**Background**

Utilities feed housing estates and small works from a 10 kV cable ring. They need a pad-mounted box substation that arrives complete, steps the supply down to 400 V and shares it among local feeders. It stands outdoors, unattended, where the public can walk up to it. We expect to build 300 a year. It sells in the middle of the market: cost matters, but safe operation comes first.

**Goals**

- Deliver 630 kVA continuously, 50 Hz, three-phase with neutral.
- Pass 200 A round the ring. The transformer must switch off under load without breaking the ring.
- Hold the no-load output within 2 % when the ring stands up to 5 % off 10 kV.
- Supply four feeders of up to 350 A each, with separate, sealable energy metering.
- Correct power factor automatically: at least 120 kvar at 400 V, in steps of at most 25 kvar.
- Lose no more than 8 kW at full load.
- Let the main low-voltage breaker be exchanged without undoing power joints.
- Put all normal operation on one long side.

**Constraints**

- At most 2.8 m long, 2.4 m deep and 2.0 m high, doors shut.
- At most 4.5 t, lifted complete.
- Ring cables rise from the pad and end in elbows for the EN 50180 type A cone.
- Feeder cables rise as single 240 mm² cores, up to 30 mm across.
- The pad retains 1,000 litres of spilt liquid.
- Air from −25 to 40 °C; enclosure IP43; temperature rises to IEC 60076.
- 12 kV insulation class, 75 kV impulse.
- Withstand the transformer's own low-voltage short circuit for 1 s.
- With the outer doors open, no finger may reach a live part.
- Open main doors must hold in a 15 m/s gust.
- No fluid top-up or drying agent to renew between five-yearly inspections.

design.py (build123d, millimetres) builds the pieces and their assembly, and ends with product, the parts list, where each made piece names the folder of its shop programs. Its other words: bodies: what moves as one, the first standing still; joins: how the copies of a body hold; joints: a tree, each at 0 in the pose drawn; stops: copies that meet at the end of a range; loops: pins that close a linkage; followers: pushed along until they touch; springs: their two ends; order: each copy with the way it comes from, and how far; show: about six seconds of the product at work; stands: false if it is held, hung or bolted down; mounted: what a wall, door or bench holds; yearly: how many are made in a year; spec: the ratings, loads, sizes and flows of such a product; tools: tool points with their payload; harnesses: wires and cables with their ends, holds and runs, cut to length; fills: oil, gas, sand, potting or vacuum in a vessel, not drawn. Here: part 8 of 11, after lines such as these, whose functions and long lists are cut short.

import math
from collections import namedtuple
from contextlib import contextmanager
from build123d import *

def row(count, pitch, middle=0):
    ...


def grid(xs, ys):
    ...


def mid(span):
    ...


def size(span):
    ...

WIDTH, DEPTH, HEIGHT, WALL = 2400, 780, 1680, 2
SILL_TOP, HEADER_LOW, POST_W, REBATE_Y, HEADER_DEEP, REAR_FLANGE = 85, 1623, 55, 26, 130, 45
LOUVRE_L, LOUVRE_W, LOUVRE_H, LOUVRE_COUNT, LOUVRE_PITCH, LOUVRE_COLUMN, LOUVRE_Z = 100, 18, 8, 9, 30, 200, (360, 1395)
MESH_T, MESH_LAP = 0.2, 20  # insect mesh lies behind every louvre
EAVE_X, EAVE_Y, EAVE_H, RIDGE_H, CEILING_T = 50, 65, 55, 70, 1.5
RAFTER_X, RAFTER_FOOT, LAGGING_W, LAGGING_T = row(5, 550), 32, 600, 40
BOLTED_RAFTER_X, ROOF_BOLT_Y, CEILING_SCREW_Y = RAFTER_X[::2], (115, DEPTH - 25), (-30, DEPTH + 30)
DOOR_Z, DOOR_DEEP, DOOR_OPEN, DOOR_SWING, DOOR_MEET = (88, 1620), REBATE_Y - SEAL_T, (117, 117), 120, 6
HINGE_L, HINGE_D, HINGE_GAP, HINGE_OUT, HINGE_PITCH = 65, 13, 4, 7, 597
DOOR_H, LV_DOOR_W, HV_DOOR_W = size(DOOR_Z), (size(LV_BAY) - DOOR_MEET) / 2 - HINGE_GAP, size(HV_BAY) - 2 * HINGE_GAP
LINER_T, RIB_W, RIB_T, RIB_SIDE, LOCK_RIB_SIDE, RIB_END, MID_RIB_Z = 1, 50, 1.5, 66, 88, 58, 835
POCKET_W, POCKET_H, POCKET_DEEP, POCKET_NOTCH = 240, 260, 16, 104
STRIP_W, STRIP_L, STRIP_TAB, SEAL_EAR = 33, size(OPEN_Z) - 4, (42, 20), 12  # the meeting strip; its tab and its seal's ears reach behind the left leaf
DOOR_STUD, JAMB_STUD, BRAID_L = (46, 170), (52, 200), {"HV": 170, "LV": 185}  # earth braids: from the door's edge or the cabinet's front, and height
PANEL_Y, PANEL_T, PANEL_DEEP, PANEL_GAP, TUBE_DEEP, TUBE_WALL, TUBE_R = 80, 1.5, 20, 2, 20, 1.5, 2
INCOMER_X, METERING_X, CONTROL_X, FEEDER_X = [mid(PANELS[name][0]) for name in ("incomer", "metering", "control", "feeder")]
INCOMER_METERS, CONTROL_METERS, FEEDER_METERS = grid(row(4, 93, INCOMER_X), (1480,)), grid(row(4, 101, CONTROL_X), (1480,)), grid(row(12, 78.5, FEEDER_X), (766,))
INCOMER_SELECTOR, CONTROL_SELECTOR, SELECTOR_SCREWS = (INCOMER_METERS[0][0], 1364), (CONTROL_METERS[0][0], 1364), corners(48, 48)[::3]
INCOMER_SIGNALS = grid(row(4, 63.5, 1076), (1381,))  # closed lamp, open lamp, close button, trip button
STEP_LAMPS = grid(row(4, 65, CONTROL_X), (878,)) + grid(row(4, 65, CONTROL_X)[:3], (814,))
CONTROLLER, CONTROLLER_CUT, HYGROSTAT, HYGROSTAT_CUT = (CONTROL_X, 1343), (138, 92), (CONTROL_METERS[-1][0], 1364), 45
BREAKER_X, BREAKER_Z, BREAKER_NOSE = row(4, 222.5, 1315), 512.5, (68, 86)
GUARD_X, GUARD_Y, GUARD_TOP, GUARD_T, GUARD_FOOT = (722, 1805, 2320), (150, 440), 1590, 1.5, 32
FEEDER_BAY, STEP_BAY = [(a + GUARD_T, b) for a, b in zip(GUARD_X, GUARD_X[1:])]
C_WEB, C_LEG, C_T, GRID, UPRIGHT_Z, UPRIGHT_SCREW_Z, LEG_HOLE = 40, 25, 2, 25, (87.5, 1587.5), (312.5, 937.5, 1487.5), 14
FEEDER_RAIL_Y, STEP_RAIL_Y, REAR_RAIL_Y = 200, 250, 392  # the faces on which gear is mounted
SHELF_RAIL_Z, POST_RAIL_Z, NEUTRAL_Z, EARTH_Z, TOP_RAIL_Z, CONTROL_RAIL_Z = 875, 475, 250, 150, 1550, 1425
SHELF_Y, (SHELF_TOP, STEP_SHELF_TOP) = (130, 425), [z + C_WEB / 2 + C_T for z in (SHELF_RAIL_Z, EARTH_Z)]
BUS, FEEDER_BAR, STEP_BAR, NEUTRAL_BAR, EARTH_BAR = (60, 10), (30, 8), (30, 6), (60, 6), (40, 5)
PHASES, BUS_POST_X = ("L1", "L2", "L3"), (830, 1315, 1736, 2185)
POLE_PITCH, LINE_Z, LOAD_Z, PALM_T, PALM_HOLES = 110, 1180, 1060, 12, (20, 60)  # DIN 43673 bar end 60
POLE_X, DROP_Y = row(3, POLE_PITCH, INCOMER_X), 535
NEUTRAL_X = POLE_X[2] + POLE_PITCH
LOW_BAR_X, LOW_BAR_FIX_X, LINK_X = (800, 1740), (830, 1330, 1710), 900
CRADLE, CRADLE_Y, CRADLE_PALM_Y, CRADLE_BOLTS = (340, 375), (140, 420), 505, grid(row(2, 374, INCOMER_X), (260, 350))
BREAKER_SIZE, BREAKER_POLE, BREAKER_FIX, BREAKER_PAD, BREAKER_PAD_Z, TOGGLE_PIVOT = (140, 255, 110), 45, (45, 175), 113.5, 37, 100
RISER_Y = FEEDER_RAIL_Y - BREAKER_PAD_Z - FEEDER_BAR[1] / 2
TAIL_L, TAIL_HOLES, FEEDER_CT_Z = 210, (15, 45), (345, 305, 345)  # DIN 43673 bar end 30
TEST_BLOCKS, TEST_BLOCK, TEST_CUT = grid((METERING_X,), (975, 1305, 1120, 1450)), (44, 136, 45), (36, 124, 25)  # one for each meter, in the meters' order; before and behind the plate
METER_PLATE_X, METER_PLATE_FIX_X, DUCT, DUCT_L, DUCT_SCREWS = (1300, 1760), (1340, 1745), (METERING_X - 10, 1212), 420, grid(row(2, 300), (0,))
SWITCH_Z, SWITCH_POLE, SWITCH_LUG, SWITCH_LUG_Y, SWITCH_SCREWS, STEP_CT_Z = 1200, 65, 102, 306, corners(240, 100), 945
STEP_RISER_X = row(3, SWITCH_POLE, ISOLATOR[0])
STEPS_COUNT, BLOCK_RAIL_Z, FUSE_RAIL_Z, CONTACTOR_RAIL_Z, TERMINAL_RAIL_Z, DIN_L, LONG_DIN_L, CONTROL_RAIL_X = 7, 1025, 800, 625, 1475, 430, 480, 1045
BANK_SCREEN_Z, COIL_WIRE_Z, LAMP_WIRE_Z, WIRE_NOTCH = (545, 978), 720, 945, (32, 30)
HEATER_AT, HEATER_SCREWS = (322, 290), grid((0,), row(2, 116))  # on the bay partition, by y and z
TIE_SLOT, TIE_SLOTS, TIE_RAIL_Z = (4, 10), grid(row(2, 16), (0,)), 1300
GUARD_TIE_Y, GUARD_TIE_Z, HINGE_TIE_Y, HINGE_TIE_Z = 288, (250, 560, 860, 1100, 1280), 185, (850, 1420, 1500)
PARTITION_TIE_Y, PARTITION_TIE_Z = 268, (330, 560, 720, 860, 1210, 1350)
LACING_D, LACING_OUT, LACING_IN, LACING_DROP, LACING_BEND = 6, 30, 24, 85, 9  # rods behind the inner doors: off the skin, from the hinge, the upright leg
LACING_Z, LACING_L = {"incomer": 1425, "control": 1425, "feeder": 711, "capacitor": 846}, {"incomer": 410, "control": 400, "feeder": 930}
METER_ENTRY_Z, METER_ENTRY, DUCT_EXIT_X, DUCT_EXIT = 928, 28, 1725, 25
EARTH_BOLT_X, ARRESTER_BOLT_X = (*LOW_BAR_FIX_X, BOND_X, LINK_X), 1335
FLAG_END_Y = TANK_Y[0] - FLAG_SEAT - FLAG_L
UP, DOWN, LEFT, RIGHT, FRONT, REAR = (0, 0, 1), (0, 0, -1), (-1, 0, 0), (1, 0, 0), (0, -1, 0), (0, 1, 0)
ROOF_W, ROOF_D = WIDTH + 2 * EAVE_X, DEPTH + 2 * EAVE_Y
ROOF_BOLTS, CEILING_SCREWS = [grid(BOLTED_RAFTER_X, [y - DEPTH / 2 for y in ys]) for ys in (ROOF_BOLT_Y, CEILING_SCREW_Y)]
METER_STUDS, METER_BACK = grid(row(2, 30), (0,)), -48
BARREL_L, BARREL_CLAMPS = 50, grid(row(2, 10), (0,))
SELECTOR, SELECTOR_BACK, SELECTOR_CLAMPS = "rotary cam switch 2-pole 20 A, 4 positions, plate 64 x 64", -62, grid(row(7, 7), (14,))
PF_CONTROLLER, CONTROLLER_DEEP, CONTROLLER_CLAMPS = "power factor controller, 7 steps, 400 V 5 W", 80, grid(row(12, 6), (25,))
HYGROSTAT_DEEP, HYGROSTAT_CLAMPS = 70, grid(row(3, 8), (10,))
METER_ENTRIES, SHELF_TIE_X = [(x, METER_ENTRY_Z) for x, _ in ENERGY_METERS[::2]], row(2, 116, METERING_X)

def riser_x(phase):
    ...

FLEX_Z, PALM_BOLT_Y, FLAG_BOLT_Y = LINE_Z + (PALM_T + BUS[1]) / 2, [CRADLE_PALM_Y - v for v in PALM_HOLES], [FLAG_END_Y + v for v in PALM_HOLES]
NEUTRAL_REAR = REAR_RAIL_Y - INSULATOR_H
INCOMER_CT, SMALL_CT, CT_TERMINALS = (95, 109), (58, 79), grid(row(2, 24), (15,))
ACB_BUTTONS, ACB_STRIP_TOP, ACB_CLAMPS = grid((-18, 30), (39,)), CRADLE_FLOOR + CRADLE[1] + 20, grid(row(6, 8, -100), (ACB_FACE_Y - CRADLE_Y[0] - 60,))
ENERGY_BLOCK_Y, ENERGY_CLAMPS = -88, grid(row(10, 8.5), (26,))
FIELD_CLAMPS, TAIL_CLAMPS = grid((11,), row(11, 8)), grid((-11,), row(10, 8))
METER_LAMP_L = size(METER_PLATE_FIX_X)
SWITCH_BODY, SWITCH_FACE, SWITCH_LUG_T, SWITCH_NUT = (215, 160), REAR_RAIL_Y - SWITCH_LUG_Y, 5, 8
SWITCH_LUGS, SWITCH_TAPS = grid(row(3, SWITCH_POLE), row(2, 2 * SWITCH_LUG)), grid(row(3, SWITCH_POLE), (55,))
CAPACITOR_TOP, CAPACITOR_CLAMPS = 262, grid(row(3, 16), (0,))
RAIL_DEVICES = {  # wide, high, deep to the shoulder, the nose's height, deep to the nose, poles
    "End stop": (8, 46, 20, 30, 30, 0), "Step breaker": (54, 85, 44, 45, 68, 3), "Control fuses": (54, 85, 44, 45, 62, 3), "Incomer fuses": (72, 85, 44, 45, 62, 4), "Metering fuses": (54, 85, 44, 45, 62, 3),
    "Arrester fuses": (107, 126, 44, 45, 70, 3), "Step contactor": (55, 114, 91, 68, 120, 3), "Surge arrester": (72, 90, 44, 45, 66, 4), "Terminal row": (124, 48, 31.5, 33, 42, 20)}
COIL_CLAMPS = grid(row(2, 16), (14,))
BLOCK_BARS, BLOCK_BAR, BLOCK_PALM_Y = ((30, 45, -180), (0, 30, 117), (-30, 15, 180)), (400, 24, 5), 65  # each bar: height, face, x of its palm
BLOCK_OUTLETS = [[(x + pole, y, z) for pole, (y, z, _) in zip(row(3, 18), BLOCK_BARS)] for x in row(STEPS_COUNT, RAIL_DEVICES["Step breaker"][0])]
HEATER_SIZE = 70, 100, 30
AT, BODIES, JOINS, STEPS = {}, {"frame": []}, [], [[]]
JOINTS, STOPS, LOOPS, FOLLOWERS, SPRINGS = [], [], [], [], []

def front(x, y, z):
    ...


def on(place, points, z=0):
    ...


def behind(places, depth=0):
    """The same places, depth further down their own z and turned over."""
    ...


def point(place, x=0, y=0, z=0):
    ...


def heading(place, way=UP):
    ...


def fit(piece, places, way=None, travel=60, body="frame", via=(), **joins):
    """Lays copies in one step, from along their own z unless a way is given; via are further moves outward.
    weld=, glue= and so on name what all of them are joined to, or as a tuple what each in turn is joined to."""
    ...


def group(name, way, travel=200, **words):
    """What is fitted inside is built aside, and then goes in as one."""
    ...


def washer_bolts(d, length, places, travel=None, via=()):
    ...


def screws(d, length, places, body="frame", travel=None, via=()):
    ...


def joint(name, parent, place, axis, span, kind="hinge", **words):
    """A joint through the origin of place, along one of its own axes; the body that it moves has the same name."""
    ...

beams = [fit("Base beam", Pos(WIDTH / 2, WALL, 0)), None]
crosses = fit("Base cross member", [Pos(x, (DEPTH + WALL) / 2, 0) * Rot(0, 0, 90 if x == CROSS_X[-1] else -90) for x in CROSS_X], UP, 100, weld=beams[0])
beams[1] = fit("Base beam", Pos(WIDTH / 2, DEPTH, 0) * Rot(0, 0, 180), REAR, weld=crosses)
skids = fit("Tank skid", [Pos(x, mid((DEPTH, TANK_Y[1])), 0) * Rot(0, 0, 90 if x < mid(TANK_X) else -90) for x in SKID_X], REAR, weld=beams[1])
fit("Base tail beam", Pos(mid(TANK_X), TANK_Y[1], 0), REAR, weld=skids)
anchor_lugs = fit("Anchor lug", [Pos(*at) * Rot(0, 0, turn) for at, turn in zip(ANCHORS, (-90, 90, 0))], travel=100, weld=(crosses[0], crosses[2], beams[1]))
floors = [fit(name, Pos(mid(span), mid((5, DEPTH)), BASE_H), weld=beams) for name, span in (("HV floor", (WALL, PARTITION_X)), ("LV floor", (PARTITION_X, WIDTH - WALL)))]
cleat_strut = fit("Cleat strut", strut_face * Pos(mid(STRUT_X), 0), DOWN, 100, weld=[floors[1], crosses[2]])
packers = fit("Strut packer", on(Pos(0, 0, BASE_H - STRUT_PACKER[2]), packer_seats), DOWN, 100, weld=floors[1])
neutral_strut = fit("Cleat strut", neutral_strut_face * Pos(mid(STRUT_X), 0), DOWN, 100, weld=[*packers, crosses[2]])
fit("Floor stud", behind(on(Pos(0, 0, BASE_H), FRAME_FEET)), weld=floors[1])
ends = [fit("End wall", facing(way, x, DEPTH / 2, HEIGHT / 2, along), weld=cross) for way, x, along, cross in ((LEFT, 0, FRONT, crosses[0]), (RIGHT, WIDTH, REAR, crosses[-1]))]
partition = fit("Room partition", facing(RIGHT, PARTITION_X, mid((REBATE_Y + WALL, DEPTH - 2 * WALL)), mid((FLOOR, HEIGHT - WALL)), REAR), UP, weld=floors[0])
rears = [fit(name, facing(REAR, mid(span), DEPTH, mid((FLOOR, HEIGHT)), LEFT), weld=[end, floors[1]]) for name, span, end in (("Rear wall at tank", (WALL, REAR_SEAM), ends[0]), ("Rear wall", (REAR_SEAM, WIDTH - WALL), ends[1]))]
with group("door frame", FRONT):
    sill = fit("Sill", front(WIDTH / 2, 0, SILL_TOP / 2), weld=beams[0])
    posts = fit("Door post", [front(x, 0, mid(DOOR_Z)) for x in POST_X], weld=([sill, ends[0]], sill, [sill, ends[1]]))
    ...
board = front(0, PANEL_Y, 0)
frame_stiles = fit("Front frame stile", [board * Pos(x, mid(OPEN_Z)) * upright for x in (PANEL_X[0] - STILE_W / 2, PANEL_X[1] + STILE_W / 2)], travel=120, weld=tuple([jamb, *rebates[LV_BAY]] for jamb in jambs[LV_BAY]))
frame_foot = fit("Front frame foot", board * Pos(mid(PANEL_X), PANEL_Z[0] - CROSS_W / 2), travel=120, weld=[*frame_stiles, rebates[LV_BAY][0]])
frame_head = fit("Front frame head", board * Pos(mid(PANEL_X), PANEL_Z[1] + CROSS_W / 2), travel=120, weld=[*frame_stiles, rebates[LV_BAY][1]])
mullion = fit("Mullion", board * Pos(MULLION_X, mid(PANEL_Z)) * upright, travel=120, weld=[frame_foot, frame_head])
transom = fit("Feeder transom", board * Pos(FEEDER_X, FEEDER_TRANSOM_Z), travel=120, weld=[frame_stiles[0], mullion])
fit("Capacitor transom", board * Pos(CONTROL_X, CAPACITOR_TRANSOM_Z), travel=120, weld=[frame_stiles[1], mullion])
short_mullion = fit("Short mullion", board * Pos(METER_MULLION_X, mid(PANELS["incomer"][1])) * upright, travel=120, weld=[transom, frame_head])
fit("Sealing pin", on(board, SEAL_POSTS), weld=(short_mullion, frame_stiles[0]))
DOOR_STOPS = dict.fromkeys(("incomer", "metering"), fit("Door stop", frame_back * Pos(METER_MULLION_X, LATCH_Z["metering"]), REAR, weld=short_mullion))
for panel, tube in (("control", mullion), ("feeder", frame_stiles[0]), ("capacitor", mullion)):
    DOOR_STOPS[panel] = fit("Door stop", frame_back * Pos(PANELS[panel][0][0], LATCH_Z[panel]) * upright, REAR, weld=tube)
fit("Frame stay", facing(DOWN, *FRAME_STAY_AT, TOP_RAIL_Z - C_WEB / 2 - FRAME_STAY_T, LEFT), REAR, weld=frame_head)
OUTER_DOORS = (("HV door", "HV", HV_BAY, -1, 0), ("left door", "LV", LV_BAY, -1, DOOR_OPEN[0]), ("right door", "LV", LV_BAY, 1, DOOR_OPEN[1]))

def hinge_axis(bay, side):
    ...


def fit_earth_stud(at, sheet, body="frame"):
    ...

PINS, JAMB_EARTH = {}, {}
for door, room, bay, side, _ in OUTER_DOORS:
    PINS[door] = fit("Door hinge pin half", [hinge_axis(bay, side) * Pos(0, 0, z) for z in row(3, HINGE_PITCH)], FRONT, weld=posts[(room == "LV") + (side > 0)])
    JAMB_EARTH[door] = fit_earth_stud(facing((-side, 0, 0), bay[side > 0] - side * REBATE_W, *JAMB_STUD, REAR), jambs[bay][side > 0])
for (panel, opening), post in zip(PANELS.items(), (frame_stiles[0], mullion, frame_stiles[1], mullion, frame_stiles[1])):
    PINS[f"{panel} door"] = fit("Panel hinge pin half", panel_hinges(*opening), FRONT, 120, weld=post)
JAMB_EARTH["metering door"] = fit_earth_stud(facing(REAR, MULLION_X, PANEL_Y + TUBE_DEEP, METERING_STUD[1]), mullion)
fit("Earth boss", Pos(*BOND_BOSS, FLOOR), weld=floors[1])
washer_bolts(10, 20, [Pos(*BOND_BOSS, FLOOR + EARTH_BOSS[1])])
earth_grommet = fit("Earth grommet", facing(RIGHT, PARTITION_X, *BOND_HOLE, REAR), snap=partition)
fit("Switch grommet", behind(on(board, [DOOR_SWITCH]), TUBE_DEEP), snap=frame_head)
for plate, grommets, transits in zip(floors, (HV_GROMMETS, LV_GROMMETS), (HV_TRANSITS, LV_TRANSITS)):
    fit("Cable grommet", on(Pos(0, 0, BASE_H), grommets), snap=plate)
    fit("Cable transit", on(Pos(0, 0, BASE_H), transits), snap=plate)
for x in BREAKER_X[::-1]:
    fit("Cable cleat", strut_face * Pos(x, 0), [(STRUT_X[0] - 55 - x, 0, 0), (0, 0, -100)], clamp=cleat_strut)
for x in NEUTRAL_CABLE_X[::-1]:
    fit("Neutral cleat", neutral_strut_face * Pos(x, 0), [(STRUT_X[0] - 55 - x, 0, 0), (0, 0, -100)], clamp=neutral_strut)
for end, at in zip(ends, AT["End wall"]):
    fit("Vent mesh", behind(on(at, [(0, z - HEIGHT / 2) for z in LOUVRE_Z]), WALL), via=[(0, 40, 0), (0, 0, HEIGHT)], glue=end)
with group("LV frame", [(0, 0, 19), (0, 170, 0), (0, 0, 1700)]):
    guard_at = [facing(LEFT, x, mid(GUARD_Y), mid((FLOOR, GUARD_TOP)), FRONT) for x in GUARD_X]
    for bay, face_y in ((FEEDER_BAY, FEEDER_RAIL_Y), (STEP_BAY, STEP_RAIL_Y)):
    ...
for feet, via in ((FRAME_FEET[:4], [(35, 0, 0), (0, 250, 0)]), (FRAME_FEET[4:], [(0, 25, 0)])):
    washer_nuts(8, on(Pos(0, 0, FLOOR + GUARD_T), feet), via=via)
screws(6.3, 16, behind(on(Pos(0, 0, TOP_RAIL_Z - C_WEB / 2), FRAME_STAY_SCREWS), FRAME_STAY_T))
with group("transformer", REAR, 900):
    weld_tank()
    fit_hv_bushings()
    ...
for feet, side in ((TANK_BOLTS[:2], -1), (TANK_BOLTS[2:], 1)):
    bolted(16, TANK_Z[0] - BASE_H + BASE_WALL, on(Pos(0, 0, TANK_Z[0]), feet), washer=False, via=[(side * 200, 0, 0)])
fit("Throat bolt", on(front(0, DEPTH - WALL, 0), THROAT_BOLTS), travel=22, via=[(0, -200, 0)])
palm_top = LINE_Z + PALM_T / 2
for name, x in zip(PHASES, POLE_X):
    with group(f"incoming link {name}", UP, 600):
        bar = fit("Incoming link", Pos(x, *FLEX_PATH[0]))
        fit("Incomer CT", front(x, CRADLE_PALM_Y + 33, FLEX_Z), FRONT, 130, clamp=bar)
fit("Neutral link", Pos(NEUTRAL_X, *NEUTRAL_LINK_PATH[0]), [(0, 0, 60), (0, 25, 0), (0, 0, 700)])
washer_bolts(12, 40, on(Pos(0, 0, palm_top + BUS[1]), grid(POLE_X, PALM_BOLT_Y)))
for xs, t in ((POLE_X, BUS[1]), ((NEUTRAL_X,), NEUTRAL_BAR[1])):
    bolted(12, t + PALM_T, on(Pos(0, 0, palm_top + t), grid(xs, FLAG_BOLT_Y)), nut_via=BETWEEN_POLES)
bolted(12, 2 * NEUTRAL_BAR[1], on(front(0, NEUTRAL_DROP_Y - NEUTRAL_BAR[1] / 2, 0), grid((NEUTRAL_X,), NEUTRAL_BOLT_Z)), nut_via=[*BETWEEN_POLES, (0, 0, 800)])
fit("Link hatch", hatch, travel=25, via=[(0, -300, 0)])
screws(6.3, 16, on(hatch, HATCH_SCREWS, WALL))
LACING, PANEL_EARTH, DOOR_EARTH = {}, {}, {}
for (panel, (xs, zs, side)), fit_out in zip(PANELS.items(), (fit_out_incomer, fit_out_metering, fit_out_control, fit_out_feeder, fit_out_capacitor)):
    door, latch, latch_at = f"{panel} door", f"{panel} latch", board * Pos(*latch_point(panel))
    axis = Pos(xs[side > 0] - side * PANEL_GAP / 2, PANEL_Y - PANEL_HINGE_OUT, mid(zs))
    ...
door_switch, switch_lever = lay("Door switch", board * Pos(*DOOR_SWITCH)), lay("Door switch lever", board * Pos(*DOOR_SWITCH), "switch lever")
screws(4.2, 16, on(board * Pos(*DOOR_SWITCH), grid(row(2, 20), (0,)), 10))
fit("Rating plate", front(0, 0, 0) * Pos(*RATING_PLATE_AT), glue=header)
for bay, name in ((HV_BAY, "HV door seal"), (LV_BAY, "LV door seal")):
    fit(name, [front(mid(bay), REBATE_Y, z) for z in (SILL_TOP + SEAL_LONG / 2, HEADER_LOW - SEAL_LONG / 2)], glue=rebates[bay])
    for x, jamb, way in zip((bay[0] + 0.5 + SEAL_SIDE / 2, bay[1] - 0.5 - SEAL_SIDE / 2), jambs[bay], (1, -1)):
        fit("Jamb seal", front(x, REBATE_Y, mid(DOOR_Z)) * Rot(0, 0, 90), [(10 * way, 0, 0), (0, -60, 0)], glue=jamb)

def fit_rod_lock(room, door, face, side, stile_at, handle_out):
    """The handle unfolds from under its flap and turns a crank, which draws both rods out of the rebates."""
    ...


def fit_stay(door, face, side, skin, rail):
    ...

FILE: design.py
for door, room, bay, side, opened in OUTER_DOORS:
    w, axis = LV_DOOR_W if room == "LV" else HV_DOOR_W, hinge_axis(bay, side)
    swung = axis * Rot(0, 0, side * opened)
    face = swung * front(-side * (w + HINGE_GAP) / 2, HINGE_OUT, 0)
    inner, title, margin = face * Rot(0, 180, 0), door[0].upper() + door[1:], RIB_SIDE if door == "left door" else LOCK_RIB_SIDE
    with group(door, [(0, 0, HINGE_L / 2), (0, -60, 0), (0, 0, 1700)], **({} if opened else {"turn": {"at": point(axis), "axis": [0, 0, side], "angle": 100}})):
        skin = fit(title, face, body=door)
        sockets = fit("Door hinge socket half", [swung * Pos(0, 0, z) for z in row(3, HINGE_PITCH)], heading(face, (side, 0, 0)), body=door, weld=skin)
        fit("Vent mesh" if room == "LV" else "Narrow vent mesh", inner * Pos(0, LOUVRE_Z[0] - mid(DOOR_Z), WALL), body=door, weld=skin)
        liner = fit(f"{title} liner", inner * Pos(0, 0, WALL + MESH_T), body=door, weld=skin)  # both are spot welded
        stile_at = [inner * Pos(k * side * (w / 2 - margin - RIB_W / 2), 0, DOOR_DEEP) for k in (-1, 1)]
        stiles = [fit(name, at, body=door, weld=liner) for name, at in zip(("Door stile", "Door stile" if door == "left door" else "Lock stile"), stile_at)]
        rail_z = (RIB_END + RIB_W / 2 - DOOR_H / 2, MID_RIB_Z - mid(DOOR_Z), DOOR_H / 2 - RIB_END - RIB_W / 2)
        rails = fit(f"{title} rail", on(inner, grid((0,), rail_z), DOOR_DEEP), body=door, weld=[liner, *stiles])
        DOOR_EARTH[door] = fit_earth_stud(inner * Pos(-side * (w / 2 - DOOR_STUD[0]), DOOR_STUD[1] - mid(DOOR_Z), WALL), skin, door)
        if room == "LV":
            stay_at, stay = fit_stay(door, face, side, skin, rails[0])
        if door == "left door":
            strip_at = inner * Pos(-(w + STRIP_W) / 2, 0, REBATE_Y)
            meeting_strip = fit("Meeting strip", strip_at * Pos(0, 0, WALL), body=door, weld=skin)
            pocket_at = inner * Pos(0, rail_z[1] + RIB_W / 2, WALL + MESH_T + LINER_T)
            fit("Document pocket", pocket_at, body=door, weld=liner)
            fit("Meeting seal", strip_at, heading(strip_at, LEFT), body=door, glue=meeting_strip)
            fit("Wiring diagram", pocket_at * Pos(0, 152.5, POCKET_DEEP - 3), UP, 280, door, rests=rails[1])
    after = {"left door": {}, "right door": {"LV lock": 90}, "HV door": {"left door": -30, "HV lock flap": -90, "HV lock handle": 90, "HV lock": 90}}[door]
    joint(door, "frame", axis, (0, 0, side), [-opened, DOOR_SWING - opened], **({"after": after} if after else {}))
    STOPS.append({"joint": door, "at": DOOR_SWING - opened, "between": [PINS[door][0], sockets[0]]})
    if door != "left door":
        fit_rod_lock(room, door, face, side, stile_at[1], handle_out=bool(opened))
    if room == "LV":
        fit("Door stay", stay_at, UP, 40, stay)

# ---- Roof
top = Pos(WIDTH / 2, DEPTH / 2, HEIGHT)
with group("roof", UP):
    slope = fit("Roof skin", top)
    roof = [slope, fit("Roof skin", top * Rot(0, 0, 180), UP, 100, weld=slope)]
    fit("Gable", on(top, grid(row(2, ROOF_W - WALL), (0,))), DOWN, 100, weld=roof)
    fit("Rafter", on(top, grid(RAFTER_X[1::2], (0,))), DOWN, 100, weld=roof)
    for x in BOLTED_RAFTER_X:
        with group(f"rafter at {x:g}", DOWN, 100):
            rafter = fit("Rafter", top * Pos(x, 0), weld=roof)
            fit("Weld nut M8", on(top, [p for p in ROOF_BOLTS if p[0] == x], CEILING_T + WALL), travel=80, weld=rafter)
    with group("ceiling", DOWN, 100):
        ceiling = fit("Ceiling", top)
        fit("Roof lagging", on(top, [(mid(pair), 0) for pair in zip(RAFTER_X, RAFTER_X[1:])], CEILING_T), glue=ceiling)
    screws(4.2, 13, behind(on(top, CEILING_SCREWS)))
washer_bolts(8, 16, behind(on(top, ROOF_BOLTS), WALL))

# ---- Wiring
# Supplies: 10 kV ring, 200 A, by elbows on the six HV bushings -> load switch -> backup and bayonet fuses -> delta winding, 36.4 A.
# 400/230 V, 909 A from the star winding -> air breaker -> main bars -> four 400 A feeders, and the fuse-switch.
# 400 V, 200 A from the fuse-switch -> distribution block -> seven steps of breaker, contactor and capacitor, 28.5 A each.
# 400/230 V from the incoming links, by short sleeved leads -> three fuse holders side by side. 125 A: the surge arrester alone. 2 A, sealed: the energy meters alone.
# 6 A: the voltmeter, the air breaker's motor and coils, its buttons and lamps, the hygrostat and the heater; and from a pole of its own the door switch and the meters' lamp.
# 400/230 V, 6 A from the fuse-switch -> control fuses -> voltmeter, mode selector, controller, contactor coils and step lamps.
# 5 A from each current transformer -> its ammeter: on the feeders through a test block and an energy meter, on the incomer's L1 through the controller; each set is earthed at one point.

HARNESSES = []
LINE_COLOURS = ("brown", "black", "grey")
CONTROL_WIRE, NEUTRAL_WIRE, CT_WIRE, EARTH_WIRE = "1.5 mm2 red", "1.5 mm2 blue", "2.5 mm2 black", "2.5 mm2 green-yellow"
HV_LEAD, TAP_LEAD, PAPER_TUBE = "16 mm2 PTFE brown", "6 mm2 PTFE brown", "brown sleeve"  # each HV lead lies in a crepe paper tube
HV_AMPS, STEP_AMPS, CT_AMPS, COIL_AMPS = 36.4, 28.5, 5, 0.1
WIRE_D = {"1.5": 3, "2.5": 3.7, "6": 3.7, "10": 6.1, "16": 7.3, "150": 18.3, HV_LEAD: 6.3}  # over the insulation, by mm2; the thin-walled HV lead over its tube


class Loom:
    """A harness: its ends, holds, runs and wires."""

    def __init__(self, name, after, cover=None):
        self.ends, self.holds, self.runs, self.wires, self.beds, self.cover = {}, {}, [], [], {}, cover
        HARNESSES.append({"name": name, "after": after, "ends": self.ends, "holds": self.holds, "runs": self.runs, "wires": self.wires})

    def leave(self, name, end, cover=None):
        self.ends[name] = end
        return Way(self, name, [end["at"]], cover or self.cover)

    def route(self, a, b, came=None):
        """The ends and holds from a to b."""
        pairs = [(run["via"][0], run["via"][-1])[::way] for run in self.runs for way in (1, -1)]
        return [a] if a == b else next(([a, *rest] for here, there in pairs if here == a and there != came and (rest := self.route(there, b, a))), [])

    def wire(self, net, kind, amps, *pins):
        """From each pin to the next; two wires in one clamp share a twin ferrule. As a bundle swells, its middle rises off its bed."""
        for a, b in zip(pins, pins[1:]):
            self.wires.append([net, a, b, kind, amps])
            for name in self.beds.keys() & self.route(a.split(".")[0], b.split(".")[0]):
                (_, axis, face), sizes = self.beds[name]
                at, k = self.holds[name]["at"], "xyz".index(axis)
                sizes.append(WIRE_D.get(kind) or WIRE_D[kind.split()[0]])
                at[k] = round(face + math.copysign(0.65 * math.hypot(*sizes), at[k] - face), 1)


class Way(namedtuple("Way", "loom since points cover")):
    """The corners of a harness since an end or a hold. Moves name the new x, y or z; a bed is a copy, an axis, and its face's place on that axis."""

    @property
    def at(self):
        return Vector(self.points[-1])

    def slant(self, **to):
        return self._replace(points=[*self.points, [to.get(axis, v) for axis, v in zip("xyz", self.points[-1])]])

    def go(self, **moves):
        """One straight leg for each move, in turn."""
        way = self
        for axis, v in moves.items():
            way = way.slant(**{axis: v})
        return way

    def close(self, name, length=None):
        """A run is dressed by hand, unless it has a free length."""
        run = {"via": [self.since, *self.points[1:-1], name], "dressed": True} if length is None else {"via": [self.since, length, *self.points[1:-1], name]}
        self.loom.runs.append({**run, "cover": self.cover} if self.cover else run)
        return self._replace(since=name, points=self.points[-1:])

    def hold(self, bed=None, length=None, **how):
        name, along = f"h{len(self.loom.holds) + 1}", (self.at - Vector(self.points[-2])).normalized()
        self.loom.holds[name] = {**how, "at": [*self.points[-1]], "along": [round(v, 4) for v in along]}
        if bed:
            self.loom.beds[name] = bed, []
        return self.close(name, length)

    def tie(self, bed, **moves):
        return self.go(**moves).hold(bed, tie=bed[0])

    def take(self, branch, bed=None):
        """Goes on to where a branch ends, and takes it in; branches that end close together share a breakout."""
        near = len(self.points) == 1 and (branch.at - self.at).length < 20
        way = self if near else self._replace(points=[*self.points, branch.points[-1]]).hold(bed)
        branch.close(way.since)
        return way

    def comb(self, branches, bed=None, ties=()):
        """Along x, takes in the branches and is tied to its bed at each x of ties."""
        way = self
        for x, branch in sorted([(branch.at.X, branch) for branch in branches] + [(x, None) for x in ties], key=lambda stop: abs(stop[0] - self.at.X)):
            way = way.take(branch, bed) if branch else way.tie(bed, x=x)
        return way

    def meet(self, other):
        """Goes on to where another way ends, and back along it."""
        back = other.points[::-1][(other.at - self.at).length < 1:]
        self._replace(points=self.points + back).close(other.since)


def place_of(copy):
    piece, number = copy.rsplit("-", 1)
    return AT[piece][int(number) - 1]


def nearest(kind, *at):
    """The copy nearest to a place, of the pieces that have kind in their name."""
    return min(((place.position - Vector(at)).length, f"{piece}-{k}") for piece, places in AT.items() if kind in piece for k, place in enumerate(places, 1))[1]


def terminals(copy, by, pins, out, across=RIGHT, first=1):
    """Pins and directions are the copy's own; for rings, across is the studs' axis."""
    at, middle = place_of(copy), sum(map(Vector, pins), Vector()) / len(pins)
    return {"on": copy, "by": by, "at": point(at, *middle), "out": heading(at, out), "row": heading(at, across), "pins": {str(k): point(at, *pin) for k, pin in enumerate(pins, first)}}


def lug(d, out, *at):
    """A ring terminal under the bolt's head or the nut at a place."""
    copy, out = nearest(f" M{d}", *at), Vector(out).normalized()
    seat = Pos(out * 2.5 * ("nut" in copy)) * place_of(copy)
    return {"on": copy, "by": f"ring M{d}", "at": point(seat), "out": list(out), "row": heading(seat)}


def poles(copy, side, first=1, last=3):
    """Clamps of a rail device, on its top (1) or its underside (-1)."""
    w, high, shoulder, _, _, count = RAIL_DEVICES[copy.rsplit("-", 1)[0]]
    return terminals(copy, "ferrule", [(x, side * high / 2, 0.55 * shoulder + 7.5) for x in row(count, w / count)[first - 1:last]], (0, side, 0), first=first)


def back_clamps(kind, where, points, z):
    return terminals(nearest(kind, *point(board, *where)), "ferrule", [(x, y, z) for x, y in points], DOWN)


def secondary(kind, sizes, *at):
    return terminals(nearest(kind, *at), "ferrule", [(x, sizes[1] / 2 + 11, z) for x, z in CT_TERMINALS], REAR)


def rail_bed(kind, bay, y, z, side):
    """The top or the underside of a rail."""
    return nearest(kind, mid(bay), y, z), "z", z + side[2] * C_WEB / 2


def wire_ammeters(loom, title, sources, meters, *returns):
    """Three currents to their ammeters, and home on a common wire."""
    for name, source, meter in zip(PHASES, sources, meters):
        loom.wire(f"{title} {name} S1", CT_WIRE, CT_AMPS, source, f"meter{meter}.1")
    loom.wire(f"{title} S2", CT_WIRE, CT_AMPS, *[f"meter{meter}.2" for meter in meters], *returns)


LEFT_GUARD, RIGHT_GUARD, BAY_PARTITION = ("Side guard-1", "x", FEEDER_BAY[0]), ("Side guard-2", "x", STEP_BAY[1]), ("Bay partition-1", "x", FEEDER_BAY[1])
INCOMER_ROW, INCOMER_FUSES, METERING_FUSES, ARRESTER_FUSES, STEP_ROW, STEP_FUSES = "Terminal row-2", "Incomer fuses-1", "Metering fuses-1", "Arrester fuses-1", "Terminal row-1", "Control fuses-1"
ON_BENCH, IN_CABINET, IN_EMPTY_TANK, ON_CORE, IN_TANK = "Wire duct lid-1", door_switch, ladder_bolts[0], lattice_bolts[0], "Oil level gauge-1"  # the steps after which harnesses are laid
# The incomer's terminals: 1-3 currents, 4 their return, 5 PE, 6 N, 7 L, 8-11 the air breaker, 12 N, 16 L, 17 N, 18 PE, 19-20 the controller's current.
# The capacitor bay's: 1 L, 2 N, 3 PE, 4-5 the controller's current, 6-12 steps, 13 N, 14 heater, 15 PE, 16 return, 17-19 currents.
# Bridges join the terminals of one name, and each common current return to PE.
BREAKER_NETS, LINK_NETS = ("N", "L", "CLOSE", "TRIP", "CLOSED", "OPEN"), (("L", CONTROL_WIRE, 0.3), ("N", NEUTRAL_WIRE, 1), ("PE", EARTH_WIRE, 0), ("Incomer L1 S1", CT_WIRE, CT_AMPS), ("Controller S1", CT_WIRE, CT_AMPS))
STEP_ROW_GROUPS = (("link", 1, 5), ("steps", 6, 13), ("bay", 14, 19))
LACING_BACK = PANEL_Y + PANEL_T + LACING_OUT + LACING_D / 2
DOOR_TRUNK_Y, HINGE_LOOP, SLEEVE = LACING_BACK + 9, {"incomer": 450, "control": 300, "feeder": 340, "capacitor": 300}, "grey sleeve"


def meter_branches(loom, panel, points):
    studs = [(x, y, METER_BACK) for x, y in METER_STUDS]
    ways = [loom.leave(f"meter{k}", terminals(nearest("Meter case", *point(board, *where)), "ring M4", studs, FRONT, DOWN)) for k, where in enumerate(points, 1)]
    return [way.slant(y=way.at.Y + 3, z=LACING_Z[panel] + 18).slant(y=DOOR_TRUNK_Y, z=LACING_Z[panel]) for way in ways]


def back_branch(loom, panel, name, end):
    return loom.leave(name, end).go(y=end["at"][1] + 32, z=LACING_Z[panel]).go(y=DOOR_TRUNK_Y)


def cross_to_door(way, panel, branches, *sag):
    """A loop in spiral wrap hangs across the hinge; the harness goes up the lacing rod and along it."""
    rod, (stud, seat), x, z = (LACING[panel], "y", LACING_BACK), PANEL_EARTH[panel], place_of(LACING[panel]).position.X, LACING_Z[panel]
    for corner in (*sag, (x, DOOR_TRUNK_Y, z - 130)):
        way = way.slant(**dict(zip("xyz", corner)))
    way = way._replace(cover="white spiral").go(z=z - 70).hold(rod, HINGE_LOOP[panel], tie=rod[0])._replace(cover=None)
    earth = way.loom.leave("door", {"on": stud, "by": "ring M6", "at": point(seat), "out": list(DOWN), "row": heading(seat)})
    way = way.take(earth.go(z=z + 17, y=DOOR_TRUNK_Y + 32).slant(x=x, z=z - 40).go(y=DOOR_TRUNK_Y), rod).go(z=z)
    *others, last = sorted(branches, key=lambda branch: abs(branch.at.X - x))
    stops = [branch.at.X for branch in (*others, last)]
    way.comb(others, rod, [mid(pair) for pair in zip(stops, stops[1:]) if abs(size(pair)) > 55]).meet(last)


def wire_incomer():
    loom, trunk = Loom("Incomer supplies and currents", IN_CABINET), {"z": TIE_RAIL_Z + 27, "y": REAR_RAIL_Y + 12}
    bar_top, ct_y = palm_top + BUS[1], CRADLE_PALM_Y + 33
    ends = {"currents": poles(INCOMER_ROW, -1, 1, 5), "control": poles(INCOMER_ROW, -1, 6, 12), "link": poles(INCOMER_ROW, -1, 19, 20),
            "fuses": poles(INCOMER_FUSES, -1), "light": poles(INCOMER_FUSES, -1, 4, 4), "metering": poles(METERING_FUSES, -1), "backup": poles(ARRESTER_FUSES, -1), "arrester": poles("Surge arrester-1", -1, 2, 3),
            "breaker": terminals(cradle, "ferrule", [(x, ACB_STRIP_TOP, z) for x, z in ACB_CLAMPS], REAR),
            **{f"ct{k}": secondary("Incomer CT", INCOMER_CT, x, ct_y, bar_top) for k, x in enumerate(POLE_X, 1)}}
    ways = {name: loom.leave(name, end).go(z=trunk["z"] + 14 * (end["at"][2] > trunk["z"])) for name, end in ends.items()}
    taps = [loom.leave(name, lug(12, LEFT, x, PALM_BOLT_Y[0], bar_top)).go(x=x - 60, z=bar_top + 35).hold()._replace(cover=SLEEVE).go(**trunk) for name, x in zip(PHASES, POLE_X)]
    way = loom.leave("earth", lug(10, LEFT, LOW_BAR_FIX_X[0], REAR_RAIL_Y - EARTH_BAR[1], EARTH_Z)).go(x=771, y=GUARD_TIE_Y).go(x=FEEDER_BAY[0] + 6)
    for z in GUARD_TIE_Z:
        way = way.tie(LEFT_GUARD, z=z)
    way = way.go(z=trunk["z"], x=772, y=trunk["y"]).comb([*[branch.slant(**trunk) for branch in ways.values()], *taps], rail_bed("Tie rail", FEEDER_BAY, REAR_RAIL_Y, TIE_RAIL_Z, UP), (808, 1290))
    way.meet(loom.leave("N", lug(12, RIGHT, NEUTRAL_X, FLAG_END_Y + PALM_HOLES[0], bar_top)).go(x=NEUTRAL_X + 90, **trunk))
    for k, (name, colour) in enumerate(zip(PHASES, LINE_COLOURS), 1):
        loom.wire(name, f"16 mm2 {colour}", 2, f"{name}.1", f"backup.{k}")
        loom.wire(name, f"6 mm2 {colour}", 2, f"backup.{k}", f"metering.{k}", f"fuses.{k}", *["light.4"] * (k == 3))
    for k, name in enumerate(PHASES[1:], 2):
        loom.wire(f"Incomer {name} S1", CT_WIRE, CT_AMPS, f"ct{k}.1", f"currents.{k}")
    loom.wire("Incomer S2", CT_WIRE, CT_AMPS, "ct3.2", "ct2.2", "ct1.2", "currents.4")
    loom.wire("Controller S1", CT_WIRE, CT_AMPS, "ct1.1", "link.20")
    loom.wire("Incomer L1 S1", CT_WIRE, CT_AMPS, "link.19", "currents.1")
    loom.wire("N", "10 mm2 blue", 0, "N.1", "arrester.2")
    loom.wire("N", "2.5 mm2 blue", 2, "N.1", "control.12")
    loom.wire("PE", "16 mm2 green-yellow", 0, "earth.1", "arrester.3")
    loom.wire("PE", EARTH_WIRE, 0, "earth.1", "currents.5")
    for k, net in enumerate(BREAKER_NETS, 1):
        loom.wire(net, NEUTRAL_WIRE if net == "N" else CONTROL_WIRE, 1, f"breaker.{k}", f"control.{k + 5}")

    loom, over = Loom("Arrester links", ON_BENCH), CONTROL_RAIL_Z + 110
    loom.leave("backup", poles(ARRESTER_FUSES, 1)).go(z=over).meet(loom.leave("arrester", poles("Surge arrester-1", 1)).go(z=over))
    for k, (name, colour) in enumerate(zip(PHASES, LINE_COLOURS), 1):
        loom.wire(f"Arrester {name}", f"16 mm2 {colour}", 0, f"backup.{k}", f"arrester.{k}")
    frame = loom.leave("frame", lug(8, LEFT, ARRESTER_BOLT_X, REAR_RAIL_Y - 1, TIE_RAIL_Z))  # the surge's short way into the bonded frame
    loom.leave("earth", poles("Surge arrester-1", -1, 4, 4)).go(z=TIE_RAIL_Z).meet(frame.slant(x=ARRESTER_BOLT_X - 55, y=REAR_RAIL_Y - 6))
    loom.wire("PE", "16 mm2 green-yellow", 0, "earth.4", "frame.1")


def wire_incomer_door():
    loom, panel, trunk = Loom("Incomer door", IN_CABINET), "incomer", {"z": TOP_RAIL_Z - 27, "y": FEEDER_RAIL_Y + 14}
    rows = [loom.leave(name, poles(INCOMER_ROW, 1, *pins)).go(**trunk) for name, pins in (("currents", (1, 5)), ("control", (6, 11)))]
    way = loom.leave("mcb", poles(INCOMER_FUSES, 1)).go(**trunk).comb(rows, rail_bed("Top rail", FEEDER_BAY, FEEDER_RAIL_Y, TOP_RAIL_Z, DOWN), (935, 818))
    signals = [back_branch(loom, panel, name, back_clamps(kind, where, BARREL_CLAMPS, -BARREL_L))
               for name, kind, where in zip(("closed", "open", "close", "trip"), ("Red lamp", "Green lamp", "Button body", "Button body"), INCOMER_SIGNALS)]
    selector = back_branch(loom, panel, "selector", back_clamps("Selector body", INCOMER_SELECTOR, SELECTOR_CLAMPS, SELECTOR_BACK))
    cross_to_door(way, panel, [*meter_branches(loom, panel, INCOMER_METERS), selector, *signals], (770, 230, 1460), (800, 230, 1300))
    for k, (name, colour) in enumerate(zip(("L", "V2", "V3"), LINE_COLOURS), 1):
        loom.wire(name, f"1.5 mm2 {colour}", 0.1, f"mcb.{k}", f"selector.{k}")
    for k in (1, 2):
        loom.wire(f"Voltmeter {k}", CONTROL_WIRE, 0.1, f"selector.{k + 3}", f"meter1.{k}")
    wire_ammeters(loom, "Incomer", [f"currents.{k}" for k in (1, 2, 3)], (2, 3, 4), "currents.4")
    loom.wire("PE", EARTH_WIRE, 0, "currents.5", "door.1")
    loom.wire("N", NEUTRAL_WIRE, 0.1, "control.6", "closed.2", "open.2")
    loom.wire("L", CONTROL_WIRE, 1.5, "mcb.1", "control.7", "close.2", "trip.2")
    for k, net in enumerate(BREAKER_NETS[2:], 8):
        loom.wire(net, CONTROL_WIRE, 1, f"control.{k}", f"{net.lower()}.1")


def test_clamps(number, points):
    return terminals(f"Test block-{number}", "ferrule", [(x, y, -TEST_CUT[2]) for x, y in points], DOWN, REAR)

def wire_metering():
    loom, x, y, rail_z = Loom("Feeder metering", IN_CABINET), FEEDER_BAY[1] - 13, PARTITION_TIE_Y, BREAKER_Z - BREAKER_FIX[1] / 2
    cts = [loom.leave(f"ct{3 * k + phase + 1}", secondary("Feeder CT", SMALL_CT, riser_x(phase)[k], RISER_Y, FEEDER_CT_Z[phase])).go(y=FEEDER_RAIL_Y + 45, z=rail_z - 35).go(y=FEEDER_RAIL_Y + 15) for k in range(4) for phase in range(3)]
    currents = cts[0].comb(cts[1:], rail_bed("Breaker rail", FEEDER_BAY, FEEDER_RAIL_Y, rail_z, DOWN), [*[mid(pair) for pair in zip(BREAKER_X, BREAKER_X[1:])], 1730]).go(x=1758).slant(x=x, y=y)
    tests = [loom.leave(f"test{k}", test_clamps(k, FIELD_CLAMPS)).go(y=y, x=x) for k in (1, 3, 2, 4)]
    supplies = {"return": poles(INCOMER_ROW, 1, 12, 12), "light": poles(INCOMER_FUSES, 1, 4, 4), "mcb": poles(METERING_FUSES, 1)}
    back, spur, volts = [loom.leave(name, end).go(z=1520, y=REAR_RAIL_Y + 30) for name, end in supplies.items()]
    volts = back.take(spur).take(volts).go(x=volts.at.X + 35, z=CONTROL_RAIL_Z - 26).slant(x=1150, y=REAR_RAIL_Y + 14)
    volts = volts.comb([], rail_bed("Top rail", FEEDER_BAY, REAR_RAIL_Y, CONTROL_RAIL_Z, DOWN), (1320, 1480, 1650)).go(x=1700, y=y).go(x=x)
    light = loom.leave("switch", terminals(door_switch, "lead", [(u, 0, 0) for u in row(2, 3)], DOWN), SLEEVE).go(y=PANEL_Y + 40, x=2065).slant(x=2030, y=PANEL_Y + 23)
    for u in (2000, 1800):
        light = light.go(x=u).hold(by="tape", on=frame_head)
    lamp = loom.leave("lamp", terminals("Meter lamp-1", "spring", [(u, 12, 12) for u in row(2, 6, METER_LAMP_L / 2 - 30)], REAR)).go(z=1602)
    light = light.go(x=lamp.at.X).slant(y=150, z=lamp.at.Z).take(lamp).go(y=y, x=x)

    way = loom.leave("earth", lug(10, (1, 0, 2), LOW_BAR_FIX_X[2], REAR_RAIL_Y - EARTH_BAR[1], EARTH_Z))
    way = way.slant(x=way.at.X + 27, y=way.at.Y - 4, z=EARTH_Z + 54).go(y=y, x=x)
    way = way.take(loom.leave("N", lug(10, RIGHT, LOW_BAR_FIX_X[2], NEUTRAL_REAR - NEUTRAL_BAR[1], NEUTRAL_Z), SLEEVE).go(x=x, y=y))._replace(cover=SLEEVE)
    low, hinge, *high = PARTITION_TIE_Z
    way = way.tie(BAY_PARTITION, z=low).take(currents).tie(BAY_PARTITION, z=hinge)
    cross_to_door(way, "feeder", meter_branches(loom, "feeder", FEEDER_METERS), (1745, 215, 480))
    way = way.tie(BAY_PARTITION, z=high[0]).tie(BAY_PARTITION, z=high[1]).take(tests[0]).take(tests[1]).tie(BAY_PARTITION, z=high[2]).take(tests[2])
    way.tie(BAY_PARTITION, z=high[3]).take(volts).take(tests[3]).meet(light)
    for k in range(4):
        title, test, numbers = f"Feeder {k + 1}", f"test{k + 1}", range(3 * k + 1, 3 * k + 4)
        for name, n, pin in zip(PHASES, numbers, (1, 4, 7)):
            loom.wire(f"{title} {name} CT", CT_WIRE, CT_AMPS, f"ct{n}.1", f"{test}.{pin}")
        wire_ammeters(loom, title, [f"{test}.{pin}" for pin in (3, 6, 9)], numbers, f"{test}.11", *[f"ct{n}.2" for n in numbers])  # the links short each CT to clamp 11
        loom.wire(f"{title} S2>PE", EARTH_WIRE, 0, f"ct{numbers[-1]}.2", "earth.1")
    for k, (name, colour) in enumerate(zip(PHASES, LINE_COLOURS), 1):
        loom.wire(f"Metering {name}", f"1.5 mm2 {colour}", 0.1, f"mcb.{k}", *[f"test{n}.{3 * k - 1}" for n in (4, 2, 3, 1)])
    loom.wire("N", NEUTRAL_WIRE, 0.1, "N.1", *[f"test{n}.10" for n in (1, 3, 2, 4)])
    loom.wire("N", NEUTRAL_WIRE, 0.1, "return.12", "lamp.2")
    loom.wire("Light supply", CONTROL_WIRE, 0.1, "light.4", "switch.1")
    loom.wire("PE", EARTH_WIRE, 0, "earth.1", "door.1")
    loom.wire("Light", CONTROL_WIRE, 0.1, "switch.2", "lamp.1")


def wire_meter_tails():
    """From each energy meter, through the plate, to its test block."""
    y, x = PARTITION_TIE_Y, METER_ENTRIES[0][0] - 45
    for level, pair in (("Lower", (1, 3)), ("Upper", (2, 4))):
        loom = Loom(f"{level} meter tails", ON_BENCH)
        meters = [loom.leave(f"energy{k}", terminals(f"Energy meter-{k}", "ferrule", [(u, ENERGY_BLOCK_Y, v) for u, v in ENERGY_CLAMPS], FRONT)) for k in pair]
        if level == "Lower":
            left, right = [way.go(z=METER_ENTRY_Z, y=y - 40).slant(y=y, z=SHELF_TOP + 15) for way in meters]
            way = right.comb([left], ("Breaker shelf-1", "z", SHELF_TOP), SHELF_TIE_X).go(x=x)
        else:
            left, right = [way.go(z=DUCT[1] + 55).slant(y=FEEDER_RAIL_Y - 19, z=DUCT[1] + 25).go(z=DUCT[1]) for way in meters]
            way = left.take(right).go(x=DUCT_EXIT_X, y=y - 15).slant(x=DUCT_EXIT_X - 60, y=y - 15).slant(x=METERING_X + 50, y=FEEDER_RAIL_Y + 10)
            way = way.go(x=METERING_X).hold(by="tape", on="Meter plate-1").go(x=METERING_X - 50).slant(x=x, y=y)
        low, high = [loom.leave(f"test{k}", test_clamps(k, TAIL_CLAMPS)).go(y=y, x=x) for k in pair]
        way.take(low).meet(high)
        for k in pair:
            for n, (name, colour) in enumerate(zip(PHASES, LINE_COLOURS)):
                cores = (f"Feeder {k} {name} CT", CT_WIRE, CT_AMPS), (f"Metering {name}", f"1.5 mm2 {colour}", 0.1), (f"Feeder {k} {name} S1", CT_WIRE, CT_AMPS)
                for pin, core in enumerate(cores, 3 * n + 1):
                    loom.wire(*core, f"test{k}.{pin}", f"energy{k}.{pin}")
            loom.wire("N", NEUTRAL_WIRE, 0.1, f"test{k}.10", f"energy{k}.10")


def wire_steps():
    loom, lug_z = Loom("Capacitor mains", ON_BENCH), SWITCH_Z + SWITCH_LUG
    for k, (name, colour, x, (_, face, palm), (u, v)) in enumerate(zip(PHASES, LINE_COLOURS, STEP_RISER_X, BLOCK_BARS, SWITCH_TAPS), 1):
        head, foot = [{**end, "mm2": 150} for end in (lug(10, UP, x, SWITCH_LUG_Y, lug_z), terminals("Distribution bars-1", "ring M10", [(palm, BLOCK_PALM_Y, face)], REAR, UP))]  # DIN 46235 10-150
        loom.leave(f"switch{k}", head).go(z=lug_z + 130).meet(loom.leave(f"block{k}", foot).go(z=lug_z + 130))
        mcb = loom.leave(f"mcb{k}", poles(STEP_FUSES, -1, k, k))
        loom.leave(f"tap{k}", terminals(fuse_switch[0], "ferrule", [(u, SWITCH_BODY[1] / 2, v)], REAR)).go(z=lug_z + 40).meet(mcb.go(z=lug_z + 100))
        loom.wire(f"Bank {name}", f"150 mm2 {colour}", STEPS_COUNT * STEP_AMPS, f"switch{k}.1", f"block{k}.1")
        loom.wire(f"Bank {name}", f"6 mm2 {colour}", 1, f"tap{k}.1", f"mcb{k}.{k}")
    for n, outlets in enumerate(BLOCK_OUTLETS, 1):
        loom, mcb, contactor = Loom(f"Capacitor step {n}", ON_BENCH), f"Step breaker-{n}", f"Step contactor-{n}"
        for k, (name, colour, outlet, clamp) in enumerate(zip(PHASES, LINE_COLOURS, outlets, CAPACITOR_CLAMPS), 1):
            links = {"Bank": (terminals("Distribution bars-1", "ring M6", [outlet], FRONT, UP, k), (950, 885), poles(mcb, 1, k, k)),
                     "Fused": (poles(mcb, -1, k, k), (740, 700), poles(contactor, 1, k, k)),
                     "Switched": (poles(contactor, -1, k, k), (525, 475), terminals(f"Capacitor-{n}", "ferrule", [(*clamp, CAPACITOR_TOP)], UP, first=k))}
            for net, (upper, knees, lower) in links.items():
                a, b = f"{net.lower()}_top{k}", f"{net.lower()}_foot{k}"
                loom.leave(a, upper).go(z=knees[0]).meet(loom.leave(b, lower).go(z=knees[1]))
                loom.wire(f"{net} {name}" + f" {n}" * (net != "Bank"), f"16 mm2 {colour}", STEP_AMPS, f"{a}.{k}", f"{b}.{k}")


def wire_step_control():
    loom, x, y, rear = Loom("Capacitor control", IN_CABINET), STEP_BAY[1] - 11, GUARD_TIE_Y, REAR_RAIL_Y + 12
    past, steps = STEP_BAY[1] - C_WEB - 16, range(1, STEPS_COUNT + 1)  # clear of the uprights
    link = loom.leave("incomer", poles(INCOMER_ROW, 1, 16, 20)).go(z=1495, y=rear).go(z=CONTROL_RAIL_Z + 25).comb([], rail_bed("Top rail", FEEDER_BAY, REAR_RAIL_Y, CONTROL_RAIL_Z, UP), (1280, 1500, 1700))
    link = link.go(x=1745, y=GUARD_Y[1] + 15).go(x=1865, y=rear).tie(rail_bed("Step rail", STEP_BAY, REAR_RAIL_Y, TERMINAL_RAIL_Z, DOWN), x=1920).go(x=1960, z=1405)
    rows = [loom.leave(name, poles(STEP_ROW, -1, *pins)).go(z=1405) for name, *pins in STEP_ROW_GROUPS]
    link.meet(rows[0].go(y=rear))
    way = rows[1].take(rows[2]).go(x=past, y=y).go(x=x).tie(RIGHT_GUARD, z=GUARD_TIE_Z[4]).tie(RIGHT_GUARD, z=GUARD_TIE_Z[3]).go(z=LAMP_WIRE_Z).hold()
    lamps = [back_branch(loom, "capacitor", f"lamp{k}", back_clamps("White lamp", where, BARREL_CLAMPS, -BARREL_L)) for k, where in zip(steps, STEP_LAMPS)]
    cross_to_door(way.go(x=past, y=HINGE_TIE_Y).tie(RIGHT_GUARD, x=x + 3, z=HINGE_TIE_Z[0]), "capacitor", lamps, (x, HINGE_TIE_Y, 716))
    cts = [loom.leave(f"ct{k}", secondary("Capacitor CT", SMALL_CT, u, SWITCH_LUG_Y, STEP_CT_Z)).go(y=rear, z=SHELF_RAIL_Z + 26) for k, u in enumerate(STEP_RISER_X, 1)]
    way = way.take(cts[0].comb(cts[1:], rail_bed("Switch rail", STEP_BAY, REAR_RAIL_Y, SHELF_RAIL_Z, UP), (2000, 2135)).go(x=past, y=y).go(x=x)).tie(RIGHT_GUARD, z=GUARD_TIE_Z[2])
    coils = [loom.leave(f"coil{k}", terminals(f"Step contactor-{k}", "ferrule", [(u, RAIL_DEVICES["Step contactor"][1] / 2, v) for u, v in COIL_CLAMPS], REAR)).go(z=COIL_WIRE_Z) for k in steps]
    way = way.take(coils[0].comb(coils[1:]).go(x=past, y=y).go(x=x)).tie(RIGHT_GUARD, z=GUARD_TIE_Z[1])
    way = way.go(z=POST_RAIL_Z - 24, x=past, y=rear).comb([], rail_bed("Switch rail", STEP_BAY, REAR_RAIL_Y, POST_RAIL_Z, DOWN), (2120, 1910)).go(x=1870, y=HEATER_AT[0])
    way.meet(loom.leave("heater", terminals("Heater-1", "lead", [(u, HEATER_SIZE[1] / 2, 18) for u in row(3, 5)], REAR)).go(z=way.at.Z))

    for k, (net, kind, amps) in enumerate(LINK_NETS, 1):
        loom.wire(net, kind, amps, f"incomer.{k + 15}", f"link.{k}")
    for k in steps:
        loom.wire(f"Step {k}", CONTROL_WIRE, COIL_AMPS, f"coil{k}.1", f"steps.{k + 5}", f"lamp{k}.1")
    loom.wire("N", NEUTRAL_WIRE, 1, "heater.2", *[f"coil{k}.2" for k in steps], "steps.13", *[f"lamp{k}.2" for k in (4, 3, 7, 2, 6, 1, 5)])
    loom.wire("Heater", CONTROL_WIRE, 0.3, "bay.14", "heater.1")
    loom.wire("PE", EARTH_WIRE, 0, "heater.3", "bay.15", "door.1")
    loom.wire("Bank S2", CT_WIRE, CT_AMPS, "bay.16", "ct3.2", "ct2.2", "ct1.2")
    for k, name in enumerate(PHASES, 1):
        loom.wire(f"Bank {name} S1", CT_WIRE, CT_AMPS, f"ct{k}.1", f"bay.{k + 16}")


def wire_control_door():
    loom, panel, x = Loom("Control door", IN_CABINET), "control", STEP_BAY[1] - 11
    ways = [loom.leave(name, end).go(z=1570, y=330) for name, end in (("mcb", poles(STEP_FUSES, 1)), *[(name, poles(STEP_ROW, 1, *pins)) for name, *pins in STEP_ROW_GROUPS])]
    way = ways[0].comb(ways[1:]).go(x=x - 55, y=HINGE_TIE_Y).tie(RIGHT_GUARD, x=x, z=HINGE_TIE_Z[2]).tie(RIGHT_GUARD, z=HINGE_TIE_Z[1])
    ends = {"selector": back_clamps("Selector body", CONTROL_SELECTOR, SELECTOR_CLAMPS, SELECTOR_BACK), "hygrostat": back_clamps("Hygrostat", HYGROSTAT, HYGROSTAT_CLAMPS, -HYGROSTAT_DEEP),
            "controller": back_clamps("Controller case", CONTROLLER, CONTROLLER_CLAMPS, -CONTROLLER_DEEP)}
    cross_to_door(way, panel, [*meter_branches(loom, panel, CONTROL_METERS), *[back_branch(loom, panel, *end) for end in ends.items()]], (x - 5, HINGE_TIE_Y + 10, 1295))
    loom.wire("Control L1", "1.5 mm2 brown", 1, "mcb.1", "selector.1")
    loom.wire("Control L2", "1.5 mm2 black", 0.1, "mcb.2", "selector.6", "meter1.1")
    loom.wire("Control L3", "1.5 mm2 grey", 0.1, "mcb.3", "controller.2", "meter1.2")
    loom.wire("Controller supply", "1.5 mm2 black", 0.1, "selector.7", "controller.1")  # the second pole: by hand the controller is dead, and all its relays are open
    loom.wire("Automatic", CONTROL_WIRE, 1, "selector.2", "controller.5")
    for k in range(1, STEPS_COUNT + 1):  # the selector puts in the first three steps by hand
        loom.wire(f"Step {k}", CONTROL_WIRE, COIL_AMPS, f"steps.{k + 5}", f"controller.{k + 5}", *[f"selector.{k + 2}"] * (k < 4))
    for k, ((net, kind, amps), pin) in enumerate(zip(LINK_NETS, ("hygrostat.1", "hygrostat.2", "door.1", "controller.4", "controller.3")), 1):
        loom.wire(net, kind, amps, f"link.{k}", pin)
    loom.wire("Heater", CONTROL_WIRE, 0.3, "bay.14", "hygrostat.3")
    wire_ammeters(loom, "Bank", [f"bay.{k}" for k in (17, 18, 19)], (2, 3, 4), "bay.16")


def bond_lug(out, *at):
    return {**lug(10, out, *at), "mm2": 150}  # DIN 46235 10-150
